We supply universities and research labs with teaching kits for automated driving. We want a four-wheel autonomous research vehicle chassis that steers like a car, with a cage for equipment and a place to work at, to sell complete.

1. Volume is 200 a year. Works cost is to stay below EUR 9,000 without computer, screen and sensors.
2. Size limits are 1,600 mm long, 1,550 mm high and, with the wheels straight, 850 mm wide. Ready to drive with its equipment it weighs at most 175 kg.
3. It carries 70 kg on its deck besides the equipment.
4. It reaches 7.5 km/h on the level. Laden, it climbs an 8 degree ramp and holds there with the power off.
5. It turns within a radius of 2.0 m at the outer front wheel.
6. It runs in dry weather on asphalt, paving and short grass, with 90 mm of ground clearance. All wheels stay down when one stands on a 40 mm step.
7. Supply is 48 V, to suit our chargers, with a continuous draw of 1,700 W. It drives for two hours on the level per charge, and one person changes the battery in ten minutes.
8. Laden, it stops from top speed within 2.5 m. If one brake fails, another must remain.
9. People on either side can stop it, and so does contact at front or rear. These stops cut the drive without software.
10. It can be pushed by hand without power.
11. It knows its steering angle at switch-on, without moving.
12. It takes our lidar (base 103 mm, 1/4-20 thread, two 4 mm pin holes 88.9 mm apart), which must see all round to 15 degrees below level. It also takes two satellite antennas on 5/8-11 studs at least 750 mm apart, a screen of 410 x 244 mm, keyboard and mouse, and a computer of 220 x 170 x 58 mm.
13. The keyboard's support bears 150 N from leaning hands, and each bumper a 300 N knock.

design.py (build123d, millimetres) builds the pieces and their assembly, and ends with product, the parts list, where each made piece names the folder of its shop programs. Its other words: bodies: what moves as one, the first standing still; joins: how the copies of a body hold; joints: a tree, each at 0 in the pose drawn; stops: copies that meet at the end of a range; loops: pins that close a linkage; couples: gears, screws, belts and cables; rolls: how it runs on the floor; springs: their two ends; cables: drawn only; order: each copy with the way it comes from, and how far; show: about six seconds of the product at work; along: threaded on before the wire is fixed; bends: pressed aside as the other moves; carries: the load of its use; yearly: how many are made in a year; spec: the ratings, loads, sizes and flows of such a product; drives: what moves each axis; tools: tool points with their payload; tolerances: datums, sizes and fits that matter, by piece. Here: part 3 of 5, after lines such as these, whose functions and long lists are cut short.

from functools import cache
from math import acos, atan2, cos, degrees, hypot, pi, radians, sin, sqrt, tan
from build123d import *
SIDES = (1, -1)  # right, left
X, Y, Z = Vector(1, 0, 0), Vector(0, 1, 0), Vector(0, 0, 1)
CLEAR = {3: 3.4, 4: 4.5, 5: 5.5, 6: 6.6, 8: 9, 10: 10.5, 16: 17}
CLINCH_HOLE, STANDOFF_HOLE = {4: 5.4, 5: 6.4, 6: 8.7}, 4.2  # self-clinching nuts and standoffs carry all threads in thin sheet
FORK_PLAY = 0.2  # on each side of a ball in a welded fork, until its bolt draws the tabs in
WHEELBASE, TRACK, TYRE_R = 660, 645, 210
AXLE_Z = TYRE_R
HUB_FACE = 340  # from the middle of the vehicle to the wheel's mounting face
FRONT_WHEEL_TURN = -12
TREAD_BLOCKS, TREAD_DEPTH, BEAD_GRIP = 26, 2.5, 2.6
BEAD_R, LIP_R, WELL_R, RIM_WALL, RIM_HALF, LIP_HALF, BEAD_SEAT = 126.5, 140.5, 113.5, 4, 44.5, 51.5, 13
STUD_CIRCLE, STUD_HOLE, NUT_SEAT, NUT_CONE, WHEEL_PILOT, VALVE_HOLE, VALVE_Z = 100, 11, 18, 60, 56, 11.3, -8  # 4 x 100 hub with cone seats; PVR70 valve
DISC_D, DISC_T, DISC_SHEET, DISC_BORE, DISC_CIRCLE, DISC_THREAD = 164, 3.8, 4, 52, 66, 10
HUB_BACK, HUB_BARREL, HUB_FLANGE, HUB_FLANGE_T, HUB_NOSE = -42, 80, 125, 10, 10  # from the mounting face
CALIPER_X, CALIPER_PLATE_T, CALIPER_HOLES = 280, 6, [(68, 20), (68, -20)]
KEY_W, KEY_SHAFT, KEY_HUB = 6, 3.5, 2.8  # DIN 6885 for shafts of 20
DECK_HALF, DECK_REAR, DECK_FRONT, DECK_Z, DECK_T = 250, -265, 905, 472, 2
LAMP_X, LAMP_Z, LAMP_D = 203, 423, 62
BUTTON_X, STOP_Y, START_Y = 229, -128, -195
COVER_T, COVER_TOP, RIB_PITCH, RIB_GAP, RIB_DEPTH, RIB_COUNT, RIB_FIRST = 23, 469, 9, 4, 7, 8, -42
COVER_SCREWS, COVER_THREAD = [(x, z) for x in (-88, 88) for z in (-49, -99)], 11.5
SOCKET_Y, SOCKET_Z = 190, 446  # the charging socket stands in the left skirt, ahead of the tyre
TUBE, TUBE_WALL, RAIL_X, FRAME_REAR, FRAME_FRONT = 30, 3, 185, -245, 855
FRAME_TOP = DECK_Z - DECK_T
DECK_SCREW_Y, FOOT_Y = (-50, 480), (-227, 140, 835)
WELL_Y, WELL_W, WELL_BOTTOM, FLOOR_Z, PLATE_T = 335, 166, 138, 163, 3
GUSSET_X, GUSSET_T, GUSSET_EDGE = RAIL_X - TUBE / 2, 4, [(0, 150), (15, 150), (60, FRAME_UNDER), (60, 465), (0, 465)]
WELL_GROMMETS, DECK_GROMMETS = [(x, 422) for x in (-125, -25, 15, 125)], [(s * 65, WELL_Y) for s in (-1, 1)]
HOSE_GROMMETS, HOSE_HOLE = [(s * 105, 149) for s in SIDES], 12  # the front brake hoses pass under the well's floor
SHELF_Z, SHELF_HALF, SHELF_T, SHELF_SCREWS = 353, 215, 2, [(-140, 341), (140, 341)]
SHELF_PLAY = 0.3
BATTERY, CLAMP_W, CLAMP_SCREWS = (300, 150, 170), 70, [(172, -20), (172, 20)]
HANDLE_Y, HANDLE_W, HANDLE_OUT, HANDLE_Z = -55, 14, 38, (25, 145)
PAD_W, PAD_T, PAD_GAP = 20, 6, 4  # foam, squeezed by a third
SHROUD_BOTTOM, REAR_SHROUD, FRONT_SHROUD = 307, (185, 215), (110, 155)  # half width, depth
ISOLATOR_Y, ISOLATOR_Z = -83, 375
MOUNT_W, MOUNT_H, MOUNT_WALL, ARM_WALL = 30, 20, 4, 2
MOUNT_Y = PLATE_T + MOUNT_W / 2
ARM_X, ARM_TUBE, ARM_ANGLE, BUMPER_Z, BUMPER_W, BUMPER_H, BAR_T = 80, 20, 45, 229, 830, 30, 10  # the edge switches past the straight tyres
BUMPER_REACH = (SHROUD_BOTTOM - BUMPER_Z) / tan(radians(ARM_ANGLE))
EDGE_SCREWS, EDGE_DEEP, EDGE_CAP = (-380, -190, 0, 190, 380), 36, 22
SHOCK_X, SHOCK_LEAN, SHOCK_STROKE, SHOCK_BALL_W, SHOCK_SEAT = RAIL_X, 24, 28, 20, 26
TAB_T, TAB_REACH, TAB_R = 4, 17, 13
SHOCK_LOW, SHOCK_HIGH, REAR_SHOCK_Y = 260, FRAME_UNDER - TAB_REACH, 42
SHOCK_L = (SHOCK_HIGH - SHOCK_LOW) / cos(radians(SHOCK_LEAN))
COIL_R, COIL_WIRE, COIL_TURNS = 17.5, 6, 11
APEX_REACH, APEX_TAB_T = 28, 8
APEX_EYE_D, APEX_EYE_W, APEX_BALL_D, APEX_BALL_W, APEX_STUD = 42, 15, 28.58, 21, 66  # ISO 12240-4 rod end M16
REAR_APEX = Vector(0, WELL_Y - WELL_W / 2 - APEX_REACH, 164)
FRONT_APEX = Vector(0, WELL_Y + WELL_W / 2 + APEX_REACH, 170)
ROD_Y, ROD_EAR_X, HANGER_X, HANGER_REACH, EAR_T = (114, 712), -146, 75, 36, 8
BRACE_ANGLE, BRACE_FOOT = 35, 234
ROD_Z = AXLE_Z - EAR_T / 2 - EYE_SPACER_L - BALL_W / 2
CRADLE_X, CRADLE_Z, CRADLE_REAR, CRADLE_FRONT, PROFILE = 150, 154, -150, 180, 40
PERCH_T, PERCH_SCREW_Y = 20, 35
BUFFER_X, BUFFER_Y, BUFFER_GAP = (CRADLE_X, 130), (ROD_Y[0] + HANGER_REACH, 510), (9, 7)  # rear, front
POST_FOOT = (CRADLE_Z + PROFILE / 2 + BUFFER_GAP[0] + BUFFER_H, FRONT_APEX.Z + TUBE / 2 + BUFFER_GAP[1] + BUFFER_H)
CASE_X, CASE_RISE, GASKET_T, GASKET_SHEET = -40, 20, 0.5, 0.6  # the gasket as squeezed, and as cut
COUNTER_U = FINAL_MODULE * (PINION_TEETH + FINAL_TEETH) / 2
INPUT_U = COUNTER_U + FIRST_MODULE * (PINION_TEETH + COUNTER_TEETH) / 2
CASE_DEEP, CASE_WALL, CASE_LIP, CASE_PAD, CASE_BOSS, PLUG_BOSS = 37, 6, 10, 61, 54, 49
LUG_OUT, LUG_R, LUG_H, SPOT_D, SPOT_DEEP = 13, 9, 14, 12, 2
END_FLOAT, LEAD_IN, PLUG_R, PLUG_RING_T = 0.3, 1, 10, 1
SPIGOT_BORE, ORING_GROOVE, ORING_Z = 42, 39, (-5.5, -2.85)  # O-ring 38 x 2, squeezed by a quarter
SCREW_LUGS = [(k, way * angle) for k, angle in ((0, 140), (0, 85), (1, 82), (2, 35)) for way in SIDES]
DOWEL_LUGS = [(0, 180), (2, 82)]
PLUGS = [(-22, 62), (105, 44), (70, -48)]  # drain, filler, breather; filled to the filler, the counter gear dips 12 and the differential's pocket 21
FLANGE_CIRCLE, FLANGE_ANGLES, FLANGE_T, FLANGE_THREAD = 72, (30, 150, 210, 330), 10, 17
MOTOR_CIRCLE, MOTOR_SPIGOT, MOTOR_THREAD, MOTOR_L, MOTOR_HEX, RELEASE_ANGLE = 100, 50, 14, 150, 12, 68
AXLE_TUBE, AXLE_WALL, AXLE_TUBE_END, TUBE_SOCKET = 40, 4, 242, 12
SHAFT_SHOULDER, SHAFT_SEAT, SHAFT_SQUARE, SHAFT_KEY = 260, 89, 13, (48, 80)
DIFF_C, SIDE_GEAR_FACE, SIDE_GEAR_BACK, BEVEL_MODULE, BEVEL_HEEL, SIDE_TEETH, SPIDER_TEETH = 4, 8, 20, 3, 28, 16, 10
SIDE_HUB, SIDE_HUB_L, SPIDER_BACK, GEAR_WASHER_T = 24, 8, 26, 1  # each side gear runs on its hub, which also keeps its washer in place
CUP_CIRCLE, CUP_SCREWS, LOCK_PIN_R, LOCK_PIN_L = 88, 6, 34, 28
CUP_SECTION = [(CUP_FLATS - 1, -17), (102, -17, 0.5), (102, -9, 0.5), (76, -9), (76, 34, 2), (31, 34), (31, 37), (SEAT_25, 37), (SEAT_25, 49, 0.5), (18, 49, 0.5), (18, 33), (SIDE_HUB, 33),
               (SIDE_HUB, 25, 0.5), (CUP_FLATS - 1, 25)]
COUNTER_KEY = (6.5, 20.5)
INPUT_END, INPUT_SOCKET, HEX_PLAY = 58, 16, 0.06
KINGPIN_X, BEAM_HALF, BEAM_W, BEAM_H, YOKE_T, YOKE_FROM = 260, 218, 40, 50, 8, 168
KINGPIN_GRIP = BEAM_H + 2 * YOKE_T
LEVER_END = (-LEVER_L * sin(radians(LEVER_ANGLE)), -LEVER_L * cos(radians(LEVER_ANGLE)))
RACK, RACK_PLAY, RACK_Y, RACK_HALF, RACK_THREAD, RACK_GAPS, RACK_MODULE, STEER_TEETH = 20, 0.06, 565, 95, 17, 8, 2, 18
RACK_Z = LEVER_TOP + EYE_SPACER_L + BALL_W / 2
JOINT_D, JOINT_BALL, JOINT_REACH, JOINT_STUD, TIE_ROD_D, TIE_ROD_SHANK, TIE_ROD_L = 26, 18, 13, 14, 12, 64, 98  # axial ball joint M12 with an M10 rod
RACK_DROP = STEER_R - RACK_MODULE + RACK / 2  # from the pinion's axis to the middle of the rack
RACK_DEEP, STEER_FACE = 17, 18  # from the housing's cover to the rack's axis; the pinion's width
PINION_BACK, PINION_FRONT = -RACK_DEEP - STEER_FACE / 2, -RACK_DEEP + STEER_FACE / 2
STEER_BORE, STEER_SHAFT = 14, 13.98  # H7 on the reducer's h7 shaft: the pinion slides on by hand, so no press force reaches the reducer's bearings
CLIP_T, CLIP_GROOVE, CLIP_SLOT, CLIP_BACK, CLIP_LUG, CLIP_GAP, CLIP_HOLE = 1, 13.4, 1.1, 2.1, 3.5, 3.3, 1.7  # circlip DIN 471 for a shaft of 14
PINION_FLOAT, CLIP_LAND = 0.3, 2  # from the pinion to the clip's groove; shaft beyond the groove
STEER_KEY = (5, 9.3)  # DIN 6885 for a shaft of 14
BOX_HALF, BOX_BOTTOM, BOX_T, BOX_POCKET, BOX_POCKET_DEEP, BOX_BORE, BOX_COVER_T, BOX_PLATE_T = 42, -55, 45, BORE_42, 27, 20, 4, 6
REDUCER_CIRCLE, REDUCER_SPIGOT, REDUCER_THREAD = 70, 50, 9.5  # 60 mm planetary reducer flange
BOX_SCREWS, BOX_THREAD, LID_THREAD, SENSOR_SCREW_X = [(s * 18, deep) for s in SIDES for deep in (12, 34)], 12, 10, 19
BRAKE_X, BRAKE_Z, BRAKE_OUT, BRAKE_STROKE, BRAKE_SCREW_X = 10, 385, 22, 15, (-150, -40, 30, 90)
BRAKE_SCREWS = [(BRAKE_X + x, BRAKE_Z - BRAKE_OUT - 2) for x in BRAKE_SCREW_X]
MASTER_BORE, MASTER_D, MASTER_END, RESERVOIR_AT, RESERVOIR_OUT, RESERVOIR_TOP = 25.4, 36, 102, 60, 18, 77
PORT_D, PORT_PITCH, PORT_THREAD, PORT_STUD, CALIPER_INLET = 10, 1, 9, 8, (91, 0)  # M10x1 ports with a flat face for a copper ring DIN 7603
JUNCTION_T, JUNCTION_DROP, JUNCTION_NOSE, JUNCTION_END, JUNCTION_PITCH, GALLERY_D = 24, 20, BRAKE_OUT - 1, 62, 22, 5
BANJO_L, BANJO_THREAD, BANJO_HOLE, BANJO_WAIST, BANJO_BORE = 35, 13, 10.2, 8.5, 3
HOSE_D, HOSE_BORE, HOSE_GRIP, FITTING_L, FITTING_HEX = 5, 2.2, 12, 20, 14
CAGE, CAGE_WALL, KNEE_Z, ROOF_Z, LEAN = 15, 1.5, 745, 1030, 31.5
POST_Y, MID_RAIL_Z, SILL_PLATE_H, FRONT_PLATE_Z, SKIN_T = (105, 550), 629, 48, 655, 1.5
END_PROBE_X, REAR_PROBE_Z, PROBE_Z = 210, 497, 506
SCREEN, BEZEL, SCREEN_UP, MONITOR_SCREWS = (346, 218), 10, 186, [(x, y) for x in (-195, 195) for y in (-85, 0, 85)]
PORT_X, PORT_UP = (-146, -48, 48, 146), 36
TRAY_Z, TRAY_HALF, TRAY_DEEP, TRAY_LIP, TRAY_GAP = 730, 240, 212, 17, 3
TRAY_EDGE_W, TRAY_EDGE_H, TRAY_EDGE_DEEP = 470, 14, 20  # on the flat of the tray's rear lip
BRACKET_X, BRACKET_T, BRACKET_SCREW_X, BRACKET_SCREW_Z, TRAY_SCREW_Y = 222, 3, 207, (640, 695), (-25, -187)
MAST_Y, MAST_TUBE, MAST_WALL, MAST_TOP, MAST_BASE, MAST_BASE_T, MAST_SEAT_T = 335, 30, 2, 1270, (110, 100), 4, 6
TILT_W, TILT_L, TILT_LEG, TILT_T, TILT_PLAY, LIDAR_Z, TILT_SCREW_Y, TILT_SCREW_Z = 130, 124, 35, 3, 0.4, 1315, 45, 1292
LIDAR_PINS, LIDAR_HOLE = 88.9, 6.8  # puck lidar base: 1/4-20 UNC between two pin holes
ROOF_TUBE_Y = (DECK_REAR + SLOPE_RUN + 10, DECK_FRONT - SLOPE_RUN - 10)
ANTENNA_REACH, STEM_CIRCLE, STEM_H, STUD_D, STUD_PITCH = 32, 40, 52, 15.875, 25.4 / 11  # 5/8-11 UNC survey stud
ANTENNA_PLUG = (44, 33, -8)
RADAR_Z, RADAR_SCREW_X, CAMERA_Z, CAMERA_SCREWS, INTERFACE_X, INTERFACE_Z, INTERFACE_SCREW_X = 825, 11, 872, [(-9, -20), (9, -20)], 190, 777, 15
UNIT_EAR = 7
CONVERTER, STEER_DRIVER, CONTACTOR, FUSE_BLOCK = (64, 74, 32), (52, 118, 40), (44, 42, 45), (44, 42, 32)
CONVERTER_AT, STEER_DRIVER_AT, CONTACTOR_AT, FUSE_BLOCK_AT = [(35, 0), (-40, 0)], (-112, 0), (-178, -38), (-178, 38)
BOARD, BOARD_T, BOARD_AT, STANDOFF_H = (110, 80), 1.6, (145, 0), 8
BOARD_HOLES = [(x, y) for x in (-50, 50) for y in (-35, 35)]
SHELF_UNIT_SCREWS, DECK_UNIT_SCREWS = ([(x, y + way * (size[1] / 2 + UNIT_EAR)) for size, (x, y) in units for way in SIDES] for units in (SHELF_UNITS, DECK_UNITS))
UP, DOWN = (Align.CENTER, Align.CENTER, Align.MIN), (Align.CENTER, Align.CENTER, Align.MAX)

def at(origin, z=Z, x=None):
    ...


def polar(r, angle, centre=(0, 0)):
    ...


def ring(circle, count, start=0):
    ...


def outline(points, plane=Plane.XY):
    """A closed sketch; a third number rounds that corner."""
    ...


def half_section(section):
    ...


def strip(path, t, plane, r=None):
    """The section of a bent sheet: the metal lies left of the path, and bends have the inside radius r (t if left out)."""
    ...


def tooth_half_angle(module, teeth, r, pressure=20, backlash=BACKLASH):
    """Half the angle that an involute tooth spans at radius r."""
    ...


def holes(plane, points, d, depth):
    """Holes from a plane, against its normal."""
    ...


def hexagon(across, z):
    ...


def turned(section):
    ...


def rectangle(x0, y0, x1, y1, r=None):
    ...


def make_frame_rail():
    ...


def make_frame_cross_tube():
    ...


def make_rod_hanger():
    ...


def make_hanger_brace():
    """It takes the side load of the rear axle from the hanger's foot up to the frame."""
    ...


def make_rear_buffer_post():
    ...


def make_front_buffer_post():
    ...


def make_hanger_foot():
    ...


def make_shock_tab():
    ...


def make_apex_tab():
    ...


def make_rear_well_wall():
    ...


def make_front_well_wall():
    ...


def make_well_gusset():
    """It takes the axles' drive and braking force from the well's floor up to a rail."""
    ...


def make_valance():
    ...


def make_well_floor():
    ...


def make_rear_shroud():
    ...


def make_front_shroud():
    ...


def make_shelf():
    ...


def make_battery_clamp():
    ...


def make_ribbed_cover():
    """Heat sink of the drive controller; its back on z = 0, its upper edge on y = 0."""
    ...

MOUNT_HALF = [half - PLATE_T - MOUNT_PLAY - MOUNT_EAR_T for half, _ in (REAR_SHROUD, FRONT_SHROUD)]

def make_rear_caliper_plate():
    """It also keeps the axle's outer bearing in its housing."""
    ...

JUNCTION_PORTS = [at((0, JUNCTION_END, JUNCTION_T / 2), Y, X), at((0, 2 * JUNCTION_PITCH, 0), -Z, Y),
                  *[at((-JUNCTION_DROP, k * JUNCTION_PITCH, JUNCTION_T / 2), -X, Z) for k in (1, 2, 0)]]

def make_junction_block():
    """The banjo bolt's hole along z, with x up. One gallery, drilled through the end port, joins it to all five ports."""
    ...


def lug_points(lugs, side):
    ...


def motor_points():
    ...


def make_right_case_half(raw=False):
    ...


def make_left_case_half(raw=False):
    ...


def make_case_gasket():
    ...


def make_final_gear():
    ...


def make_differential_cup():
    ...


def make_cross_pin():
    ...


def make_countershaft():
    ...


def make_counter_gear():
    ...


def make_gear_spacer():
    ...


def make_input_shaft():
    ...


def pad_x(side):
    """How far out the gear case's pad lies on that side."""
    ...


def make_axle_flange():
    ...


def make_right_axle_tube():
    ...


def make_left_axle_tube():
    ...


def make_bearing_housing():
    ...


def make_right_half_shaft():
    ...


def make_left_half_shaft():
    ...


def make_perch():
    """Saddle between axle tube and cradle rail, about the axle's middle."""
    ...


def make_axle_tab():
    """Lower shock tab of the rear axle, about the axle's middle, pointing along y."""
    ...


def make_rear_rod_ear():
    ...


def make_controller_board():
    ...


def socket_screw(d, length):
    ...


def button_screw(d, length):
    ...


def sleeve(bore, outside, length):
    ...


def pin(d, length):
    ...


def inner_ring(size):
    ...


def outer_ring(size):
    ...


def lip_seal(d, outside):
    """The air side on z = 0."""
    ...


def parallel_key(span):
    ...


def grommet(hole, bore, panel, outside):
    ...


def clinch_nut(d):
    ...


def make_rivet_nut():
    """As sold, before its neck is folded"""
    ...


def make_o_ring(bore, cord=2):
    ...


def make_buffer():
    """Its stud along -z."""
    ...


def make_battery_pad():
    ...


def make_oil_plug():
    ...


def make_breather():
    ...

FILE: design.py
def tyre_section(inset):
    """The casing from the middle of the tread, inset under its surface."""
    side = [(BEAD_R - BEAD_GRIP, 41.5 - inset), (BEAD_R + 3, 45 - inset), (LIP_R + 0.1, 46.5 - inset), (LIP_R + 0.5, 50 - 1.3 * inset)]
    belly, shoulder = (165, 58.5 - inset), (184 - 0.5 * inset, 55.5 - 0.9 * inset)
    with BuildSketch(Plane.XZ) as sketch:
        with BuildLine():
            for s in SIDES:
                Polyline(*[(r, s * w) for r, w in side])
                ThreePointArc(*[(r, s * w) for r, w in (side[-1], belly, shoulder)])
            ThreePointArc(shoulder, (TYRE_R - inset, 0), (shoulder[0], -shoulder[1]))
            Line(side[0], (side[0][0], -side[0][1]))
        make_face()
    return sketch.sketch


def make_tyre():
    slash = [(-16, 20), (-13.5, 20), (-6, 36), (4, 48), (21, 61), (18, 61), (1.5, 48), (-8.5, 36)]
    sipes = [[(u, w), (u + 13, w + 1), (u + 13, w + 3), (u, w + 2)] for u, w in ((3, 29), (11, 41))]
    with BuildPart() as grooves:
        for edge in (slash, *sipes):
            extrude(outline(edge, Plane.YZ.offset(176)), 40, X)
        revolve(tyre_section(TREAD_DEPTH), Axis.Z, mode=Mode.SUBTRACT)
        mirror(about=Plane.XY)
    with BuildPart() as part:
        revolve(tyre_section(0), Axis.Z)
        revolve(tyre_section(9), Axis.Z, mode=Mode.SUBTRACT)
        add(sleeve(2 * TYRE_R - 8, 2 * TYRE_R + 2, 3).moved(Pos(0, 0, -1.5)), mode=Mode.SUBTRACT)
        add([grooves.part.transformed((0, 0, 6 + 360 * k / TREAD_BLOCKS)) for k in range(TREAD_BLOCKS)], mode=Mode.SUBTRACT)
    return part.part


def make_valve():
    """From the rim's well toward the hub; its stem is bent outward, along x, between two spokes."""
    with BuildPart() as part:
        revolve(half_section([(0, -3), (15, -3, 1), (15, 0), (VALVE_HOLE, 0), (VALVE_HOLE, RIM_WALL + 0.2), (14, RIM_WALL + 0.6), (11, 13), (8.5, 14), (8.5, 25, 1.5), (0, 25)]), Axis.Z)
        with Locations(Plane((0, 0, 19.5), z_dir=X)):
            Cylinder(3.8, 26, align=UP)
    return part.part


def make_caliper():
    """About the wheel's axis; its mounting face on z = 0."""
    disc = HUB_FACE + HUB_BACK - DISC_T - CALIPER_X
    with BuildPart() as part:
        with BuildSketch():
            add(rectangle(53, -31, 110, 31, 8))
            Circle(102, mode=Mode.INTERSECT)
        extrude(amount=28)
        with Locations((75, 0, 28)):
            Cylinder(17, 5, align=UP)
        holes(Plane.XY.offset(disc + DISC_T + 0.3), [(0, 0)], DISC_D + 4, DISC_T + 0.6)
        holes(Plane((0, 0, 0), X, -Z), CALIPER_HOLES, 8, 12)
        holes(Plane((0, 0, 0), X, -Z), [CALIPER_INLET], PORT_D, PORT_THREAD)
    return part.part


def shock_eye():
    with Locations(Plane.YZ):
        Cylinder(12.5, 12)
        Sphere(9.03, mode=Mode.SUBTRACT)


def make_shock_body():
    """From its lower eye; the piston runs between the two ends of the bore."""
    low, high = 64 - SHOCK_STROKE, 72 + SHOCK_STROKE
    with BuildPart() as part:
        revolve(half_section([(0, 10), (10, 10), (10, 15), (22, 21), (42, 22), (42, SHOCK_SEAT), (26, SHOCK_SEAT), (26, 112, 2), (10.08, 112), (10.08, high), (20.1, high), (20.1, low), (0, low)]), Axis.Z)
        shock_eye()
    return part.part


def make_shock_rod():
    """From its upper eye, with spring cap, bump rubber and piston."""
    piston = 72 - SHOCK_L
    with BuildPart() as part:
        revolve(half_section([(0, -10), (10, -10), (10, -15), (22, -21), (42, -22), (42, -SHOCK_SEAT), (24, -SHOCK_SEAT), (20, -36), (10, -36), (10, piston), (20, piston), (20, piston - 8), (0, piston - 8)]), Axis.Z)
        shock_eye()
    return part.part


def make_shock_spring():
    high = SHOCK_L - 2 * SHOCK_SEAT
    with BuildPart() as part:
        with BuildLine():
            coil = Helix((high - 2) / COIL_TURNS, high - 2, COIL_R, center=(0, 0, 1))
        with BuildSketch(Plane(coil @ 0, z_dir=coil % 0)):
            Circle(COIL_WIRE / 2)
        sweep(is_frenet=True)
        Box(60, 60, high, align=UP, mode=Mode.INTERSECT)  # ground ends
    return part.part


def bevel_gear(teeth, mate, heel, first):
    """Forged straight bevel gear about its cone's apex, with stub teeth."""
    cone = atan2(teeth, mate)
    far, virtual = BEVEL_MODULE * hypot(teeth, mate) / 2, teeth / cos(cone)
    toe, pitch_r = far - 10, BEVEL_MODULE * virtual / 2
    flank = [(pitch_r + h * BEVEL_MODULE, tooth_half_angle(BEVEL_MODULE, virtual, pitch_r + h * BEVEL_MODULE, 24, 0.4)) for h in (-1.3, -0.45, 0, 0.4, 0.8)]
    shape = [(u - pitch_r, v) for u, v in [*[polar(r, a) for r, a in flank], *[polar(r, -a) for r, a in reversed(flank)]]]
    along, out = Vector(sin(cone), 0, cos(cone)), Vector(cos(cone), 0, -sin(cone))
    root = lambda d: along * d - out * (1.1 * BEVEL_MODULE * d / far)
    with BuildPart() as tooth:
        loft([outline([(u * d / far, v * d / far) for u, v in shape], Plane(along * d, out, along)) for d in (toe + 0.2, heel - 0.2)], ruled=True)
    with BuildPart() as part:
        revolve(outline([(0, root(toe).Z), (root(toe).X, root(toe).Z), (root(heel).X, root(heel).Z), (0, root(heel).Z)], Plane.XZ), Axis.Z)
        with PolarLocations(0, teeth, first):
            add(tooth.part)
    return part.part


def make_side_gear():
    hub, end, bore = SIDE_HUB - 0.06, SIDE_GEAR_BACK + SIDE_HUB_L, SIDE_GEAR_BACK - 1
    with BuildPart() as part:
        add(bevel_gear(SIDE_TEETH, SPIDER_TEETH, BEVEL_HEEL, 180 / SIDE_TEETH))
        revolve(half_section([(0, SIDE_GEAR_FACE), (22, SIDE_GEAR_FACE), (22, 14), (38, 17), (38, SIDE_GEAR_BACK), (hub, SIDE_GEAR_BACK), (hub, end, 0.5), (0, end)]), Axis.Z)
        Box(SHAFT_SQUARE + 0.06, SHAFT_SQUARE + 0.06, end, align=UP, mode=Mode.SUBTRACT)
        revolve(half_section([(0, bore - 1), (14, bore - 1), (17.1, bore), (17.1, end - 1.5), (20.1, end), (0, end)]), Axis.Z, mode=Mode.SUBTRACT)  # it leads the shaft to the square
    return part.part


def make_spider_gear():
    with BuildPart() as part:
        add(bevel_gear(SPIDER_TEETH, SIDE_TEETH, BEVEL_HEEL, 0))
        with Locations((0, 0, SPIDER_BACK)):
            Cylinder(11.5, 1.5, align=DOWN)
        holes(Plane.XY.offset(SPIDER_BACK), [(0, 0)], 12.02, SPIDER_BACK)
    return part.part

def make_drive_motor():
    """From its flange: stator housing, spring brake and encoder cap."""
    with BuildPart() as part:
        extrude(rectangle(-45, -45, 45, 45, 10), 8)
        revolve(half_section([(0, -2.5), (MOTOR_SPIGOT - 0.04, -2.5, 0.5), (MOTOR_SPIGOT - 0.04, 0), (86, 0), (86, 104), (90, 104, 1), (90, 136, 2), (60, 136), (60, MOTOR_L, 3), (0, MOTOR_L)]), Axis.Z)
        with Locations([Rot(0, 0, 90 * k + a) * Pos(45, 0, 8) for k in range(4) for a in (-24, -12, 0, 12, 24)]):
            Box(7, 3, 96, align=UP)
        with Locations(Rot(0, 0, RELEASE_ANGLE) * at((40, 0, 120), X, Z)):
            Box(18, 12, 14, align=UP)
            Cylinder(4, 45, align=UP)
            with Locations((0, 0, 42)):
                Cylinder(8, 20, align=UP)
        with Locations([(*p, 8) for p in ring(MOTOR_CIRCLE, 4, 45)]):
            Cylinder(6.5, MOTOR_L, align=UP, mode=Mode.SUBTRACT)
        holes(Plane.XY.offset(8), ring(MOTOR_CIRCLE, 4, 45), CLEAR[6], 8)
        revolve(half_section([(0, -3), (17.06, -3), (17.06, 14.9), (48.6, 14.9), (48.6, 94.1), (17.06, 94.1), (17.06, 130.5), (0, 130.5)]), Axis.Z, mode=Mode.SUBTRACT)
    return part.part


def make_drive_rotor():
    with BuildPart() as part:
        revolve(half_section([(0, -2.5), (17, -2.5), (17, 15), (48, 15), (48, 94), (17, 94), (17, 130), (0, 130)]), Axis.Z)
        extrude(hexagon(MOTOR_HEX, -2.5), -14.5)
    return part.part


def make_steering_servo():
    """From its flange: planetary reducer, motor and encoder."""
    with BuildPart() as part:
        extrude(rectangle(-30, -30, 30, 30, 5), 8)
        revolve(half_section([(0, -3), (REDUCER_SPIGOT - 0.04, -3, 0.5), (REDUCER_SPIGOT - 0.04, 0), (59, 0), (59, 68, 1), (55, 68), (55, 72), (57, 72), (57, 145, 1), (48, 145), (48, 165, 3), (0, 165)]), Axis.Z)
        holes(Plane.XY.offset(8), ring(REDUCER_CIRCLE, 4, 45), CLEAR[5], 8)
        revolve(half_section([(0, -3), (17.06, -3), (17.06, 19.9), (30.2, 19.9), (30.2, 28.1), (0, 28.1)]), Axis.Z, mode=Mode.SUBTRACT)
    return part.part


def make_steering_shaft():
    """The reducer's output, with its key, the circlip's groove and the sensor's magnet at the tip."""
    seat, groove = -BOX_T - PINION_BACK, -BOX_T - PINION_FRONT - PINION_FLOAT
    land, end = groove - CLIP_SLOT, groove - CLIP_SLOT - CLIP_LAND
    with BuildPart() as part:
        revolve(half_section([(0, 28), (30, 28), (30, 20), (17, 20), (17, seat), (STEER_SHAFT, seat), (STEER_SHAFT, groove), (CLIP_GROOVE, groove), (CLIP_GROOVE, land), (STEER_SHAFT, land),
                              (STEER_SHAFT, end, 0.5), (6, end), (6, -BOX_T - 3), (0, -BOX_T - 3)]), Axis.Z)
        with Locations((6.5, 0, seat - 9)):
            Box(5, STEER_KEY[0], 14)
    return part.part


def make_angle_sensor():
    with BuildPart() as part:
        with BuildSketch():
            SlotOverall(2 * SENSOR_SCREW_X + 10, 14)
        extrude(amount=3)
        Cylinder(14, 13, align=UP)
        holes(Plane.XY.offset(3), [(s * SENSOR_SCREW_X, 0) for s in SIDES], CLEAR[3], 3)
    return part.part


def brake_feet(screws):
    """The brake unit lies along z with x up; its feet bear on the well's wall, toward -y."""
    for z in screws:
        with Locations((-7, 2.5 - BRAKE_OUT, z)):
            Box(48, 5, 16)
        with Locations((0, 7 - BRAKE_OUT, z)):
            Box(20, 14, 16)
    holes(Plane((0, 5 - BRAKE_OUT, 0), Z, Y), [(z, -BRAKE_OUT - 2) for z in screws], CLEAR[5], 5)


def make_brake_actuator():
    with BuildPart() as part:
        revolve(half_section([(0, -170), (32, -170), (32, -25, 2), (0, -25)]), Axis.Z)
        with Locations((14, 14, -170)):
            Box(38, 38, 22, align=UP)
            Cylinder(15, 95, align=UP)
        holes(Plane.XY.offset(BRAKE_STROKE - 83), [(0, 0)], 22.1, BRAKE_STROKE + 8)
        holes(Plane.XY.offset(-25), [(0, 0)], 16.08, 50)
        brake_feet(BRAKE_SCREW_X[:2])
    return part.part


def make_brake_rod():
    return turned([(0, -91), (22, -91), (22, -83), (16, -83), (16, -5, 1), (8, -5), (8, 7, 0.5), (0, 7)])


def make_master_cylinder():
    with BuildPart() as part:
        revolve(half_section([(0, 20), (MASTER_D, 20, 1), (MASTER_D, MASTER_END, 3), (0, MASTER_END)]), Axis.Z)
        with Locations(at((0, RESERVOIR_OUT, RESERVOIR_AT), X, Y)):  # reservoir and cap, on a foot that sets them off the wall
            with Locations((-RESERVOIR_OUT / 2, 0, 10)):
                Box(RESERVOIR_OUT + 8, 14, 18, align=UP)
            with Locations((0, 0, RESERVOIR_TOP)):
                Cylinder(17, 52, align=DOWN)
                Cylinder(18, 12, align=DOWN)
        brake_feet(BRAKE_SCREW_X[2:])
        revolve(half_section([(0, 20), (MASTER_BORE + 0.06, 20), (MASTER_BORE + 0.06, 75), (3, 75), (3, MASTER_END - 11), (10, MASTER_END - 11), (10, MASTER_END), (0, MASTER_END)]), Axis.Z, mode=Mode.SUBTRACT)
    return part.part


def make_master_piston():
    return turned([(0, 9), (8, 9), (8, -5), (16, -5, 0.5), (16, 20), (MASTER_BORE, 20, 0.5), (MASTER_BORE, 75 - BRAKE_STROKE, 0.5), (0, 75 - BRAKE_STROKE)])


def make_pressure_sensor():
    with BuildPart() as part:
        revolve(half_section([(0, -8), (10, -8, 0.6), (10, 0), (17, 0), (17, 24, 1), (11, 24), (11, 32, 0.5), (0, 32)]), Axis.Z)
        extrude(hexagon(19, 0), 7)
    return part.part


def make_banjo_bolt():
    """Fluid enters at its tip and leaves by the cross hole in its waist, level with the junction block's gallery."""
    cross = -PLUG_RING_T - JUNCTION_T / 2
    low, high = cross - GALLERY_D, cross + GALLERY_D
    with BuildPart() as part:
        revolve(half_section([(0, -BANJO_L), (PORT_D, -BANJO_L, 0.6), (PORT_D, low), (BANJO_WAIST, low + 1), (BANJO_WAIST, high - 1), (PORT_D, high), (PORT_D, 0), (0, 0)]), Axis.Z)
        extrude(hexagon(FITTING_HEX, 0), 6)
        holes(Plane.XY.offset(cross + BANJO_BORE), [(0, 0)], BANJO_BORE, BANJO_L)
        holes(Plane.XZ.offset(PORT_D / 2), [(0, cross)], BANJO_BORE, PORT_D)
    return part.part


def make_hose_fitting():
    """Its stud along -z."""
    with BuildPart() as part:
        revolve(half_section([(0, -PORT_STUD), (PORT_D, -PORT_STUD, 0.6), (PORT_D, FITTING_L), (0, FITTING_L)]), Axis.Z)
        extrude(hexagon(FITTING_HEX, 0), 5)
        extrude(hexagon(12, FITTING_L), -HOSE_GRIP)
        holes(Plane.XY.offset(FITTING_L), [(0, 0)], HOSE_D + 0.1, HOSE_GRIP)
        holes(Plane.XY.offset(FITTING_L), [(0, 0)], HOSE_BORE, FITTING_L + PORT_STUD)
    return part.part


def make_battery():
    end, (low, high) = BATTERY[0] / 2, HANDLE_Z
    with BuildPart() as part:
        Box(*BATTERY, align=UP)
        fillet(part.edges(), 4)
        with Locations((end, 56, 120)):
            Box(24, 24, 38)  # two-pole plug
        with Locations((end, 56, 70)):
            Box(24, 16, 20)  # charge port
        extrude(strip([(end, low), (end + HANDLE_OUT, low), (end + HANDLE_OUT, high), (end, high)], 10, Plane.XZ.offset(-HANDLE_Y)), HANDLE_W / 2, both=True)
    return part.part


@cache
def unit(size, fins=0):
    """A boxed electric unit on two ears, with a row of sockets in each side."""
    l, w, h = size
    with BuildPart() as part:
        extrude(rectangle(-l / 2, -w / 2, l / 2, w / 2, 4), h)
        chamfer(part.faces().sort_by(Axis.Z)[-1].edges(), 1.5)
        extrude(rectangle(-9, -w / 2 - 2 * UNIT_EAR, 9, w / 2 + 2 * UNIT_EAR, 3), 2)
        holes(Plane.XY.offset(2), [(0, s * (w / 2 + UNIT_EAR)) for s in SIDES], CLEAR[4], 2)
        with Locations([(s * l / 2, 0, h / 2 - 2) for s in SIDES]), GridLocations(1, 20, 1, int(w // 28)):
            Box(8, 14, 9, mode=Mode.SUBTRACT)
        if fins:
            with Locations((0, 0, h)), GridLocations((l - 10) / fins, 1, fins, 1):
                Box((l - 10) / fins / 2, w, 6, align=DOWN, mode=Mode.SUBTRACT)
    return part.part


def make_drive_controller():
    """In the ribbed cover's axes, its base on z = 0."""
    middle = (COVER_SCREWS[0][1] + COVER_SCREWS[1][1]) / 2
    with BuildPart() as part:
        extrude(rectangle(-97, middle - 40, 97, middle + 40, 4), -3)
        extrude(rectangle(-76, middle - 39, 76, middle + 39, 5), -40)
        holes(Plane.XY, COVER_SCREWS, CLEAR[5], 3)
        with Locations((0, middle + 20, -40)), GridLocations(24, 1, 5, 1):
            Cylinder(5, 4, align=DOWN)  # supply and phase terminals
    return part.part


def make_safety_edge():
    """From the bumper bar; a rubber switching strip on a rail, with a cap at each end."""
    half = BUMPER_H / 2
    with BuildPart() as part:
        nose = [(-half, 0), (half + 1, 0), (half + 1, 10), (half - 2, 11), (half - 2, 13), (half, 14), (half - 2, EDGE_DEEP, 7), (-half + 3, EDGE_DEEP, 7), (-half, 14)]
        extrude(outline(nose, Plane.YZ), BUMPER_W / 2, both=True)
        with BuildSketch(Plane.XZ):
            with Locations((0, 0)):
                RectangleRounded(BUMPER_W, 2 * EDGE_DEEP + 1, 10)
        extrude(amount=BUMPER_H, both=True, mode=Mode.INTERSECT)
        for s in SIDES:
            with BuildSketch(Plane.YZ.offset(s * (BUMPER_W / 2 - EDGE_CAP))):
                add(rectangle(-BUMPER_H, 14, BUMPER_H, EDGE_DEEP + 1))
                add(outline([(1 - half, 14), (half - 1, 14), (half - 3, EDGE_DEEP - 1, 6), (4 - half, EDGE_DEEP - 1, 6)]), mode=Mode.SUBTRACT)
            extrude(amount=0.6, both=True, mode=Mode.SUBTRACT)  # the cap's seam
        holes(Plane((0, 0, 0), X, -Z), [(x, 0) for x in EDGE_SCREWS], 5, 9)
    return part.part


def make_tray_edge():
    """A slim switching strip; its back on y = 0, its lower side on z = 0."""
    with BuildPart() as part:
        extrude(outline([(0, 0), (0, TRAY_EDGE_H), (-TRAY_EDGE_DEEP, TRAY_EDGE_H, 5), (-TRAY_EDGE_DEEP, 0, 5)], Plane.YZ), TRAY_EDGE_W / 2, both=True)
    return part.part


def panel_device(head, behind):
    """A head on an M22 barrel; the panel's face is z = 0."""
    return turned([(0, -behind), (22, -behind, 1), (22, 0), *head])


def make_lamp():
    return panel_device([(LAMP_D, 0), (LAMP_D, 3, 1), (52, 5), (48, 3.5), (44, 5.5), (34, 5.5), (30, 3), (24, 3), (16, 5), (0, 5.5)], 14)


def make_probe():
    return panel_device([(30, 0), (30, 2, 0.8), (22, 3.5), (19, 3.5), (19, 2), (16, 2), (16, 3.5), (0, 3.5)], 20)


def make_stop_button():
    return panel_device([(29, 0), (29, 7, 1), (18, 7), (18, 14), (30, 16), (30, 23), (22, 27), (0, 28)], 42)


def make_start_button():
    return panel_device([(26, 0), (26, 2.5, 1), (19, 2.5), (19, 1.5), (17, 1.5), (17, 3), (0, 3)], 30)


def make_charging_socket():
    """With its cap shut."""
    return panel_device([(30, 0), (30, 3, 1), (24, 3), (24, 6), (27, 6), (27, 14, 1.5), (0, 14)], 20)


def make_console_socket():
    with BuildPart() as part:
        add(panel_device([(24, 0), (24, 1), (0, 1)], 22))
        extrude(rectangle(-13, -15.5, 13, 15.5, 3.5), 2.5)
        with Locations((0, 0, 2.5)):
            Box(13, 6, 10, align=DOWN, mode=Mode.SUBTRACT)  # USB-A
        with Locations([(s * 9, s * 11.5, 2.5) for s in SIDES]):  # the two screw heads in its flange
            Cylinder(2.7, 1.2, align=UP)
            Box(0.8, 6, 1.2, align=UP, mode=Mode.SUBTRACT)
    return part.part


def make_isolator():
    with BuildPart() as part:
        add(panel_device([(34, 0), (34, 12, 3), (10, 12), (10, 20), (0, 20)], 24))
        extrude(rectangle(-30, -19, 30, 19, 3), 2)
        extrude(outline([(-7, -4, 2), (52, -3), (60, -7, 2), (62, 0, 2), (52, 4), (-7, 4, 2)], Plane.XY.offset(15)), 5, Z)
    return part.part


def make_monitor():
    with BuildPart() as part:
        extrude(rectangle(-205, -122, 205, 122, 4), -16)
        extrude(rectangle(-150, -90, 150, 90, 8), -32)
        extrude(rectangle(-SCREEN[0] / 2 + 0.5, -SCREEN[1] / 2 + 0.5, SCREEN[0] / 2 - 0.5, SCREEN[1] / 2 - 0.5, 2), 1.2)
        with Locations((0, 0, 1.2)):
            Box(SCREEN[0] - 2 * BEZEL, SCREEN[1] - 2 * BEZEL, 1, align=DOWN, mode=Mode.SUBTRACT)
        holes(Plane.XY, MONITOR_SCREWS, 4, 9)
    return part.part


def make_keyboard():
    deck = Plane((0, 0, 14), X, (0, -0.07, 1))
    with BuildPart() as part:
        extrude(outline([(-65, 0), (65, 0), (65, 18.5, 3), (-65, 9.5, 3)], Plane.YZ), 148, both=True)
        with Locations(deck), Locations((0, 9, -1)), GridLocations(19, 19, 15, 5):
            Box(15.5, 15.5, 7, align=UP)
        with Locations(deck), Locations([(x, -48, -1) for x in (-133, -114, -95, -76, 57, 76, 95, 114, 133)]):
            Box(15.5, 15.5, 7, align=UP)
        with Locations(deck), Locations((-9.5, -48, -1)):
            Box(110, 15.5, 7, align=UP)
    return part.part


def make_mouse():
    with BuildPart() as part:
        for z, along, half_length, half_width in ((0, 0, 55, 29), (10, 0, 57, 31), (22, -4, 48, 28), (31, -9, 32, 20), (36, -12, 10, 7)):
            with BuildSketch(Plane.XY.offset(z)):
                with Locations((0, along)):
                    Ellipse(half_width, half_length)
        loft()
        with Locations((0, 32, 16)):
            Box(1, 60, 30, align=UP, mode=Mode.SUBTRACT)  # the seam between its buttons
        with Locations(Plane((0, 26, 19), z_dir=X)):
            Cylinder(11, 6)
    return part.part


def make_lidar():
    with BuildPart() as part:
        revolve(half_section([(0, 0), (103, 0, 1), (103, 19), (0, 19)]), Axis.Z)
        with Locations(Plane((0, -50, 10), z_dir=-Y)):
            Cylinder(6, 16, align=UP)
        under = Plane((0, 0, 0), X, -Z)
        holes(under, [(0, 0)], 6.35, 9)
        holes(under, ring(LIDAR_PINS, 2, 90), 4.05, 6)
    return part.part


def make_lidar_window():
    return turned([(0, 0), (101, 0), (101, 40), (0, 40)])


def make_lidar_cap():
    return turned([(0, 0), (103, 0), (103, 7), (92, 12), (0, 14)])


def make_antenna():
    with BuildPart() as part:
        revolve(half_section([(0, 18), (STUD_D, 18), (STUD_D, 0), (60, 0), (74, 4), (112, 28), (146, 33), (152, 36), (152, 42), (138, 47), (90, 54), (40, 57), (0, 58)]), Axis.Z)
        with Locations(ANTENNA_PLUG):  # TNC socket with the cable's angle plug
            Cylinder(5.5, 42, align=UP)
            with Locations((0, 0, 11)):
                Cylinder(7.5, 14, align=UP)
    return part.part


def sensor_box(l, w, h, screws, d):
    """A sealed unit with two threads in its back, which lies on z = 0."""
    with BuildPart() as part:
        extrude(rectangle(-l / 2, -w / 2, l / 2, w / 2, 5), h)
        chamfer(part.faces().sort_by(Axis.Z)[-1].edges(), 2)
        holes(Plane((0, 0, 0), X, -Z), [(s * screws, 0) for s in SIDES], d, 10)
    return part.part


def make_radar():
    return sensor_box(150, 76, 32, RADAR_SCREW_X, 5)


def make_interface_box():
    return sensor_box(84, 60, 26, INTERFACE_SCREW_X, 4)


def make_camera():
    with BuildPart() as part:
        add(sensor_box(30, 30, 28, CAMERA_SCREWS[1][0], 3))
        with Locations(Plane((0, 15, 15), z_dir=Y)):
            Cylinder(9, 18, align=UP)
    return part.part


def make_lidar_screw():
    with BuildPart() as part:
        revolve(half_section([(0, -9.5), (6.35, -9.5, 0.5), (6.35, 0), (9.5, 0), (9.5, 6.35, 0.5), (0, 6.35)]), Axis.Z)
        extrude(hexagon(4.76, 6.35), -3.5, mode=Mode.SUBTRACT)
    return part.part


# ---------------------------------------------------------------- where things are

AXLE_ENDS = [at((0, y, AXLE_Z), X * s, Y * s) for y in (0, WHEELBASE) for s in SIDES]  # rear right, rear left, front right, front left
REAR_TURN = 180 / SIDE_TEETH * 2 - CASE_RISE
WHEEL_TURNS = [s * turn for turn in (REAR_TURN, FRONT_WHEEL_TURN) for s in SIDES]
WHEELS = [end * Pos(0, 0, HUB_FACE) * Rot(0, 0, turn) for end, turn in zip(AXLE_ENDS, WHEEL_TURNS)]
CALIPERS = [end * Pos(0, 0, CALIPER_X) * Rot(0, 0, turn) for end, turn in zip(AXLE_ENDS, (90, 90, 0, 180))]
PADS = [end * Pos(0, 0, pad_x(s)) for end, s in zip(AXLE_ENDS, SIDES)]
CASE = AXLE_ENDS[0] * Pos(0, 0, CASE_X) * Rot(0, 0, 180 - CASE_RISE)
LEFT_CASE = AXLE_ENDS[1] * Pos(0, 0, -CASE_X) * Rot(0, 0, CASE_RISE)
COUNTER, INPUT, DIFFERENTIAL = CASE * Pos(COUNTER_U, 0), CASE * Pos(INPUT_U, 0), CASE * Pos(0, 0, DIFF_C)
HALF_SHAFTS = [wheel * Pos(0, 0, SHAFT_SHOULDER - HUB_FACE) for wheel in WHEELS[:2]]
SPIDERS = [DIFFERENTIAL * at((0, 0, 0), X * s, Z) for s in SIDES]
SIDE_GEARS = [wheel * Pos(0, 0, s * (CASE_X + DIFF_C) - HUB_FACE) for wheel, s in zip(WHEELS, SIDES)]
WHEEL_BEARINGS = [*HALF_SHAFTS, *[wheel * Pos(0, 0, z) for wheel in WHEELS[2:] for z in (HUB_BACK, HUB_NOSE - 14)]]
CARRIER_BEARINGS = [CASE * Pos(0, 0, -CASE_DEEP - 12), CASE * Pos(0, 0, CASE_DEEP), INPUT * Pos(0, 0, CASE_DEEP)]
SHAFT_BEARINGS = [COUNTER * Pos(0, 0, -CASE_DEEP - 11), COUNTER * Pos(0, 0, CASE_DEEP), INPUT * Pos(0, 0, -CASE_DEEP - 11)]
CRADLE_ENDS = [at((0, CRADLE_REAR, CRADLE_Z), -Y, X), at((0, CRADLE_FRONT, CRADLE_Z), Y, -X)]
BUFFERS = [at((s * x, y, z), -Z) for x, y, z in zip(BUFFER_X, BUFFER_Y, POST_FOOT) for s in SIDES]
KNUCKLES = [at((s * KINGPIN_X, WHEELBASE, AXLE_Z), Z * s, X * s) for s in SIDES]
KINGPINS = [Pos(s * KINGPIN_X, WHEELBASE, AXLE_Z + KINGPIN_GRIP / 2) for s in SIDES]
RACK_BOX, RACK_SIDES = at((0, RACK_Y - RACK_DEEP, RACK_Z + RACK_DROP), -Y, X), [at((0, RACK_Y, RACK_Z), X * s, Z) for s in SIDES]
SERVO = RACK_BOX * at((0, 0, -BOX_T), -Z, -Y)
BRAKE_UNIT = at((BRAKE_X, WELL_Y - WELL_W / 2 - BRAKE_OUT, BRAKE_Z), X, Z)
JUNCTION = BRAKE_UNIT * Pos(0, 0, MASTER_END + PLUG_RING_T)
*HOSE_OUTLETS, PRESSURE_SENSOR = [JUNCTION * port * Pos(0, 0, PLUG_RING_T) for port in JUNCTION_PORTS]
HOSE_INLETS = [caliper * at((*CALIPER_INLET, -PLUG_RING_T), -Z, Y) for caliper in CALIPERS]
WELL_WALLS = [Pos(0, WELL_Y - WELL_W / 2), Pos(0, WELL_Y + WELL_W / 2) * Rot(0, 0, 180)]
WELL_ENDS = [Pos(0, WELL_Y) * Rot(0, 0, turn) for turn in (0, 180)]
WALL_FACES, WELL_SIDES = [wall * Plane.XZ.location for wall in WELL_WALLS], [end * Plane.YZ.location for end in WELL_ENDS]
FRAME_ENDS = [Pos(0, FRAME_REAR), Pos(0, FRAME_FRONT) * Rot(0, 0, 180)]
BUMPER_BARS = [end * at((0, MOUNT_Y - BUMPER_REACH, BUMPER_Z), -Y, X) for end in FRAME_ENDS]
MOUNTS = [end * Pos(0, MOUNT_Y, SHROUD_BOTTOM + MOUNT_H / 2) for end in FRAME_ENDS]
MOUNT_ENDS = [mount * at((s * half, 0, 0), X * s, Y) for mount, half in zip(MOUNTS, MOUNT_HALF) for s in SIDES]
COVER = at((0, FRAME_REAR, COVER_TOP), -Y, X)
SHELF, DECK = Pos(0, WELL_Y, SHELF_Z), Pos(0, 0, DECK_Z)
CAGE_ENDS = [Pos(0, DECK_REAR), Pos(0, DECK_FRONT) * Rot(0, 0, 180)]
SLOPE = Vector(0, sin(radians(LEAN)), cos(radians(LEAN)))
CONSOLE = at((0, DECK_REAR, KNEE_Z), X.cross(SLOPE), X)
TRAY, MAST, LIDAR = Pos(0, DECK_REAR, TRAY_Z), Pos(0, MAST_Y, ROOF_Z + MAST_SEAT_T), Pos(0, MAST_Y, LIDAR_Z)
TRAY_SCREWS = [(s * BRACKET_SCREW_X, y) for s in SIDES for y in TRAY_SCREW_Y]
BRACKET_SCREWS = [at((s * BRACKET_SCREW_X, DECK_REAR, z), -Y) for s in SIDES for z in BRACKET_SCREW_Z]
TILT_SCREWS = [at((s * TILT_W / 2, MAST_Y + way * TILT_SCREW_Y, TILT_SCREW_Z), X * s) for s in SIDES for way in SIDES]
ANTENNAS = [end * Pos(0, ROOF_TUBE_Y[0] - DECK_REAR - ANTENNA_REACH, ROOF_Z) * Rot(0, 0, 180) for end in CAGE_ENDS]
RADAR, CAMERA = at((0, DECK_FRONT - CAGE, RADAR_Z), Y, X), Pos(0, DECK_FRONT - CAGE, CAMERA_Z)
INTERFACE = at((INTERFACE_X, DECK_FRONT - CAGE, INTERFACE_Z), -Y, X)

SHOCK_FEET = [Vector(s * SHOCK_X, y, SHOCK_LOW) for y in (REAR_SHOCK_Y, WHEELBASE) for s in SIDES]
SHOCK_WAYS = [Vector(0, way * sin(radians(SHOCK_LEAN)), cos(radians(SHOCK_LEAN))) for way in (1, 1, -1, -1)]
SHOCK_HEADS = [foot + way * SHOCK_L for foot, way in zip(SHOCK_FEET, SHOCK_WAYS)]
SHOCK_EYES = [at(p, X * head) for p, head in zip(SHOCK_HEADS + SHOCK_FEET, (-1, 1, *3 * SIDES))]  # the upper rear bolts come out inward, clear of the deck's skirt
SHOCK_FORK, APEX_FORK = SHOCK_BALL_W / 2 + FORK_PLAY, APEX_BALL_W / 2 + FORK_PLAY
TAB_OFFSETS = (SHOCK_FORK, -SHOCK_FORK - TAB_T)
APEXES = [at(REAR_APEX, X, -Y), at(FRONT_APEX, X, Y)]
LINKS = [*[(Vector(HANGER_X, y, ROD_Z), Vector(ROD_EAR_X, y, ROD_Z)) for y in ROD_Y],
         *[(Vector(s * (RACK_HALF + JOINT_REACH), RACK_Y, RACK_Z), Vector(s * (KINGPIN_X + LEVER_END[0]), WHEELBASE + LEVER_END[1], RACK_Z)) for s in SIDES]]  # two lateral rods, two tie rods
ROD_ENDS = [*[at(p, -Z, (q - p).normalized()) for a, b in LINKS[:2] for p, q in ((a, b), (b, a))], *[at(b, Z, (a - b).normalized()) for a, b in LINKS[2:]]]
EYE = at((0, 0, 0), -X, -Y)  # a rod end with its bolt along z and its shank along x

LAMPS = [at((s * LAMP_X, DECK_REAR, LAMP_Z), -Y, X) for s in SIDES]
STOP_BUTTONS, START_BUTTON = [Pos(s * BUTTON_X, STOP_Y, DECK_Z) for s in SIDES], Pos(BUTTON_X, START_Y, DECK_Z)
ISOLATOR, CHARGING_SOCKET = at((REAR_SHROUD[0], ISOLATOR_Y, ISOLATOR_Z), X, Y), at((-DECK_HALF, SOCKET_Y, SOCKET_Z), -X, Y)
SIDE_PROBE_Y = (POST_Y[0] + PROBE_Z - DECK_Z, POST_Y[1] + CAGE + DECK_Z - PROBE_Z)
PROBES = [*[end * at((s * END_PROBE_X, 0, z), -Y, X) for end, z in zip(CAGE_ENDS, (REAR_PROBE_Z, PROBE_Z)) for s in SIDES],
          *[at((s * DECK_HALF, y, PROBE_Z), X * s, Y) for s in SIDES for y in SIDE_PROBE_Y]]
PORTS = [CONSOLE * Pos(x, PORT_UP) for x in PORT_X]


def on(places, points=((0, 0),), z=0, over=False):
    """Places at points of the plane z in each of these frames; over turns them upside down."""
    return [place * Pos(*p, z) * Rot(180 * over, 0, 0) for place in (places if isinstance(places, list) else [places]) for p in points]


def keyed(span):
    return at((10 - KEY_SHAFT, 0, sum(span) / 2), X, Z)


def spread(part, places):
    return [place * part for place in places]


if __name__ == "__main__":
    assembly = Compound(children=[
        *spread(make_frame_rail(), [at((s * RAIL_X, FRAME_REAR, FRAME_TOP - TUBE / 2), Z, Y) for s in SIDES]),  # Frame rail
        *spread(make_frame_cross_tube(), [Pos(TUBE / 2 - RAIL_X, y, FRAME_TOP - TUBE / 2) for y in (FRAME_REAR + TUBE / 2, *[y + HANGER_REACH for y in ROD_Y], FRAME_FRONT - TUBE / 2, BUFFER_Y[1])]),  # Frame cross tube
        *spread(make_rivet_nut(), [Pos(s * RAIL_X, y, FRAME_TOP) for s in SIDES for y in (*DECK_SCREW_Y, *FOOT_Y)]),  # Rivet nut
        WELL_WALLS[0] * make_rear_well_wall(),  # Rear well wall-1
        WELL_WALLS[1] * make_front_well_wall(),  # Front well wall-1
        Pos(0, WELL_Y, FLOOR_Z) * make_well_floor(),  # Well floor-1
        *spread(make_well_gusset(), [wall * at((x, 0, 0), -X, -Y) for wall in WELL_WALLS for x in (GUSSET_X, GUSSET_T - GUSSET_X)]),  # Well gusset
        *spread(make_valance(), [at((x, 0, 0), X, Y) for x in (RAIL_X + TUBE / 2, -RAIL_X - TUBE / 2 - PLATE_T)]),  # Valance
        FRAME_ENDS[0] * Pos(0, 0, SHROUD_BOTTOM) * make_rear_shroud(),  # Rear shroud-1
        FRAME_ENDS[1] * Pos(0, 0, SHROUD_BOTTOM) * make_front_shroud(),  # Front shroud-1
        *spread(make_rod_hanger(), [at((HANGER_X, y + HANGER_REACH, AXLE_Z + EAR_T / 2), X, Z) for y in ROD_Y]),  # Rod hanger
        at((HANGER_X - TUBE / 2, BUFFER_Y[0], BRACE_FOOT), -Y, Vector(-sin(radians(BRACE_ANGLE)), 0, cos(radians(BRACE_ANGLE)))) * make_hanger_brace(),  # Hanger brace-1
        *spread(make_rear_buffer_post(), BUFFERS[:2]),  # Rear buffer post
        *spread(make_front_buffer_post(), BUFFERS[2:]),  # Front buffer post
        *spread(make_buffer(), BUFFERS),  # Buffer
        *spread(make_hanger_foot(), [at((HANGER_X, y + HANGER_REACH + TUBE / 2 + 5, AXLE_Z - EAR_T / 2), Z, -X) for y in ROD_Y]),  # Hanger foot
        *spread(make_shock_tab(), [at(p + Vector(x, 0, TAB_REACH), X, -Y) for p in SHOCK_HEADS for x in TAB_OFFSETS]),  # Shock tab
        *spread(make_shock_tab(), [at(p + Vector(x, 0, -TAB_REACH), X, Y) for p in SHOCK_FEET[2:] for x in TAB_OFFSETS]),  # Shock tab
        *spread(make_apex_tab(), [apex * Pos(-APEX_REACH, 0, z) * Rot(0, 0, -90) for apex in APEXES for z in (APEX_FORK, -APEX_FORK - APEX_TAB_T)]),  # Apex tab
        *spread(grommet(20, 15, PLATE_T, 25), on(WALL_FACES, WELL_GROMMETS)),  # Well grommet
        *spread(grommet(HOSE_HOLE, 6, PLATE_T, 15), on(WALL_FACES, HOSE_GROMMETS)),  # Hose grommet

        Pos(0, WELL_Y, FLOOR_Z) * make_battery(),  # Battery-1
        *spread(make_battery_clamp(), on(WELL_ENDS, z=FLOOR_Z)),  # Battery clamp
        *spread(make_battery_pad(), [end * place for end in on(WELL_ENDS, z=FLOOR_Z) for place in
                                     (at((BATTERY[0] / 2 - 15, 0, BATTERY[2] + PAD_GAP), -Z, X), at((BATTERY[0] / 2 + PAD_GAP, 0, BATTERY[2] / 2), -X, Z))]),  # Battery pad
        *spread(socket_screw(6, 10), on(WELL_ENDS, CLAMP_SCREWS, FLOOR_Z + SHELF_T)),  # Clamp screw
        *spread(clinch_nut(6), on(WELL_ENDS, CLAMP_SCREWS, FLOOR_Z - PLATE_T, over=True)),  # Clamp nut
        SHELF * make_shelf(),  # Shelf-1
        *spread(clinch_nut(5), on(WALL_FACES, SHELF_SCREWS, -PLATE_T - SHELF_PLAY - SHELF_T, over=True)),  # Shelf nut
        *spread(button_screw(5, 8), on(WALL_FACES, SHELF_SCREWS)),  # Shelf screw
        SHELF * Pos(*CONVERTER_AT[0]) * unit(CONVERTER, 7),  # Converter 12 V-1
        SHELF * Pos(*CONVERTER_AT[1]) * unit(CONVERTER, 7),  # Converter 24 V-1
        SHELF * Pos(*STEER_DRIVER_AT) * unit(STEER_DRIVER, 5),  # Steering driver-1
        SHELF * Pos(*CONTACTOR_AT) * unit(CONTACTOR),  # Contactor-1
        SHELF * Pos(*FUSE_BLOCK_AT) * unit(FUSE_BLOCK),  # Fuse block-1
        *spread(button_screw(4, 8), on(SHELF, SHELF_UNIT_SCREWS, 2) + on(DECK, DECK_UNIT_SCREWS, 2)),  # Unit screw
        *spread(clinch_nut(4), on(SHELF, SHELF_UNIT_SCREWS, -SHELF_T, over=True) + on(DECK, DECK_UNIT_SCREWS, -DECK_T, over=True)),  # Unit nut

        *spread(sleeve(3, STANDOFF_HOLE, STANDOFF_H + SHELF_T), on(SHELF * Pos(*BOARD_AT), BOARD_HOLES, -SHELF_T)),  # Standoff
        SHELF * Pos(*BOARD_AT, STANDOFF_H) * make_controller_board(),  # Controller board-1
        *spread(socket_screw(3, 6), on(SHELF * Pos(*BOARD_AT), BOARD_HOLES, STANDOFF_H + BOARD_T)),  # Board screw
        BRAKE_UNIT * make_brake_actuator(),  # Brake actuator-1
        BRAKE_UNIT * make_brake_rod(),  # Brake rod-1
        BRAKE_UNIT * make_master_cylinder(),  # Master cylinder-1
        BRAKE_UNIT * make_master_piston(),  # Master piston-1
        JUNCTION * make_junction_block(),  # Junction block-1
        JUNCTION * Pos(0, 0, JUNCTION_T + PLUG_RING_T) * make_banjo_bolt(),  # Banjo bolt-1
        *spread(make_hose_fitting(), HOSE_OUTLETS + HOSE_INLETS),  # Hose fitting
        PRESSURE_SENSOR * make_pressure_sensor(),  # Pressure sensor-1
        *spread(sleeve(10.2, 14, PLUG_RING_T), on([*HOSE_OUTLETS, *HOSE_INLETS, PRESSURE_SENSOR, JUNCTION], z=-PLUG_RING_T) + on(JUNCTION, z=JUNCTION_T)),  # Sealing ring
        *spread(socket_screw(5, 12), on(WALL_FACES[0], BRAKE_SCREWS, 5)),  # Brake unit screw
        *spread(clinch_nut(5), on(WALL_FACES[0], BRAKE_SCREWS, -PLATE_T, over=True)),  # Brake unit nut
        COVER * make_ribbed_cover(),  # Ribbed cover-1
        COVER * Pos(0, 0, -PLATE_T) * make_drive_controller(),  # Drive controller-1
        *spread(socket_screw(5, 16), on(COVER, COVER_SCREWS, -2 * PLATE_T, over=True)),  # Controller screw
        ISOLATOR * make_isolator(),  # Isolator-1
        CHARGING_SOCKET * make_charging_socket(),  # Charging socket-1

        CASE * make_right_case_half(),  # Right case half-1
        LEFT_CASE * make_left_case_half(),  # Left case half-1
        CASE * Pos(0, 0, -GASKET_SHEET / 2) * make_case_gasket(),  # Case gasket-1
        *spread(socket_screw(6, 25), on(CASE, lug_points(SCREW_LUGS, 1), LUG_H - SPOT_DEEP)),  # Case screw
        *spread(pin(6, 20), on(CASE, lug_points(DOWEL_LUGS, 1), -10)),  # Case dowel
        *spread(make_oil_plug(), on(CASE, PLUGS[:2], -PLUG_BOSS - PLUG_RING_T, over=True)),  # Oil plug
        *spread(make_breather(), on(CASE, PLUGS[2:], -PLUG_BOSS - PLUG_RING_T, over=True)),  # Breather
        *spread(sleeve(10.2, 14, PLUG_RING_T), on(CASE, PLUGS, -PLUG_BOSS, over=True)),  # Plug ring
        CASE * make_final_gear(),  # Final gear-1
        CASE * make_differential_cup(),  # Differential cup-1
        *spread(socket_screw(6, 25), on(CASE, ring(CUP_CIRCLE, CUP_SCREWS, 30), CUP_SECTION[2][1])),  # Cup screw
        DIFFERENTIAL * at((0, 0, 0), X, Z) * make_cross_pin(),  # Cross pin-1
        CASE * Pos(LOCK_PIN_R, 0, CUP_SECTION[0][1]) * pin(4, LOCK_PIN_L),  # Lock pin-1
        *spread(make_side_gear(), SIDE_GEARS),  # Side gear
        *spread(sleeve(SIDE_HUB + 0.1, 38, GEAR_WASHER_T), on(SIDE_GEARS, z=SIDE_GEAR_BACK)),  # Gear washer
        *spread(make_spider_gear(), SPIDERS),  # Spider gear
        *spread(sleeve(12.1, 24, GEAR_WASHER_T), on(SPIDERS, z=SPIDER_BACK)),  # Spider washer
        COUNTER * make_countershaft(),  # Countershaft-1
        COUNTER * keyed(COUNTER_KEY) * parallel_key(COUNTER_KEY),  # Gear key-1
        COUNTER * make_counter_gear(),  # Counter gear-1
        COUNTER * make_gear_spacer(),  # Gear spacer-1
        INPUT * make_input_shaft(),  # Input shaft-1
        *spread(inner_ring(6005), CARRIER_BEARINGS),  # Inner ring 6005
        *spread(outer_ring(6005), CARRIER_BEARINGS),  # Outer ring 6005
        *spread(inner_ring(6202), SHAFT_BEARINGS),  # Inner ring 6202
        *spread(outer_ring(6202), SHAFT_BEARINGS),  # Outer ring 6202
        *spread(lip_seal(25, 40), on(INPUT, z=INPUT_END - 1, over=True)),  # Input seal
        INPUT * Pos(0, 0, CASE_PAD) * make_drive_motor(),  # Drive motor-1
        INPUT * Pos(0, 0, CASE_PAD) * make_drive_rotor(),  # Drive rotor-1
        *spread(socket_screw(6, 20), on(CASE, motor_points(), CASE_PAD + 8)),  # Motor screw
        *spread(make_axle_flange(), PADS),  # Axle flange
        *spread(lip_seal(17, 30), on(PADS, z=2, over=True)),  # Shaft seal
        *spread(make_o_ring(38), on(PADS, z=sum(ORING_Z) / 2)),  # Flange O-ring
        *spread(socket_screw(8, 25), on(PADS, [polar(FLANGE_CIRCLE / 2, angle) for angle in FLANGE_ANGLES], FLANGE_T)),  # Flange screw
        PADS[0] * Pos(0, 0, TUBE_SOCKET) * make_right_axle_tube(),  # Right axle tube-1
        PADS[1] * Pos(0, 0, TUBE_SOCKET) * make_left_axle_tube(),  # Left axle tube-1
        *spread(make_bearing_housing(), on(AXLE_ENDS[:2], z=AXLE_TUBE_END)),  # Bearing housing
        *spread(make_perch(), on(AXLE_ENDS[:2], z=CRADLE_X - PERCH_T / 2)),  # Perch
        *spread(make_axle_tab(), [at((p.X + x, 0, AXLE_Z), X, Vector(0, SHOCK_LOW - AXLE_Z, -REAR_SHOCK_Y)) for p in SHOCK_FEET[:2] for x in TAB_OFFSETS]),  # Axle tab
        Pos(ROD_EAR_X, AXLE_TUBE / 2, AXLE_Z - EAR_T / 2) * make_rear_rod_ear(),  # Rear rod ear-1
        HALF_SHAFTS[0] * make_right_half_shaft(),  # Right half shaft-1
        HALF_SHAFTS[1] * make_left_half_shaft(),  # Left half shaft-1
        *spread(parallel_key(SHAFT_KEY), [shaft * keyed(SHAFT_KEY) for shaft in HALF_SHAFTS]),  # Hub key
        *spread(make_rear_caliper_plate(), on(CALIPERS[:2], z=-CALIPER_PLATE_T)),  # Rear caliper plate
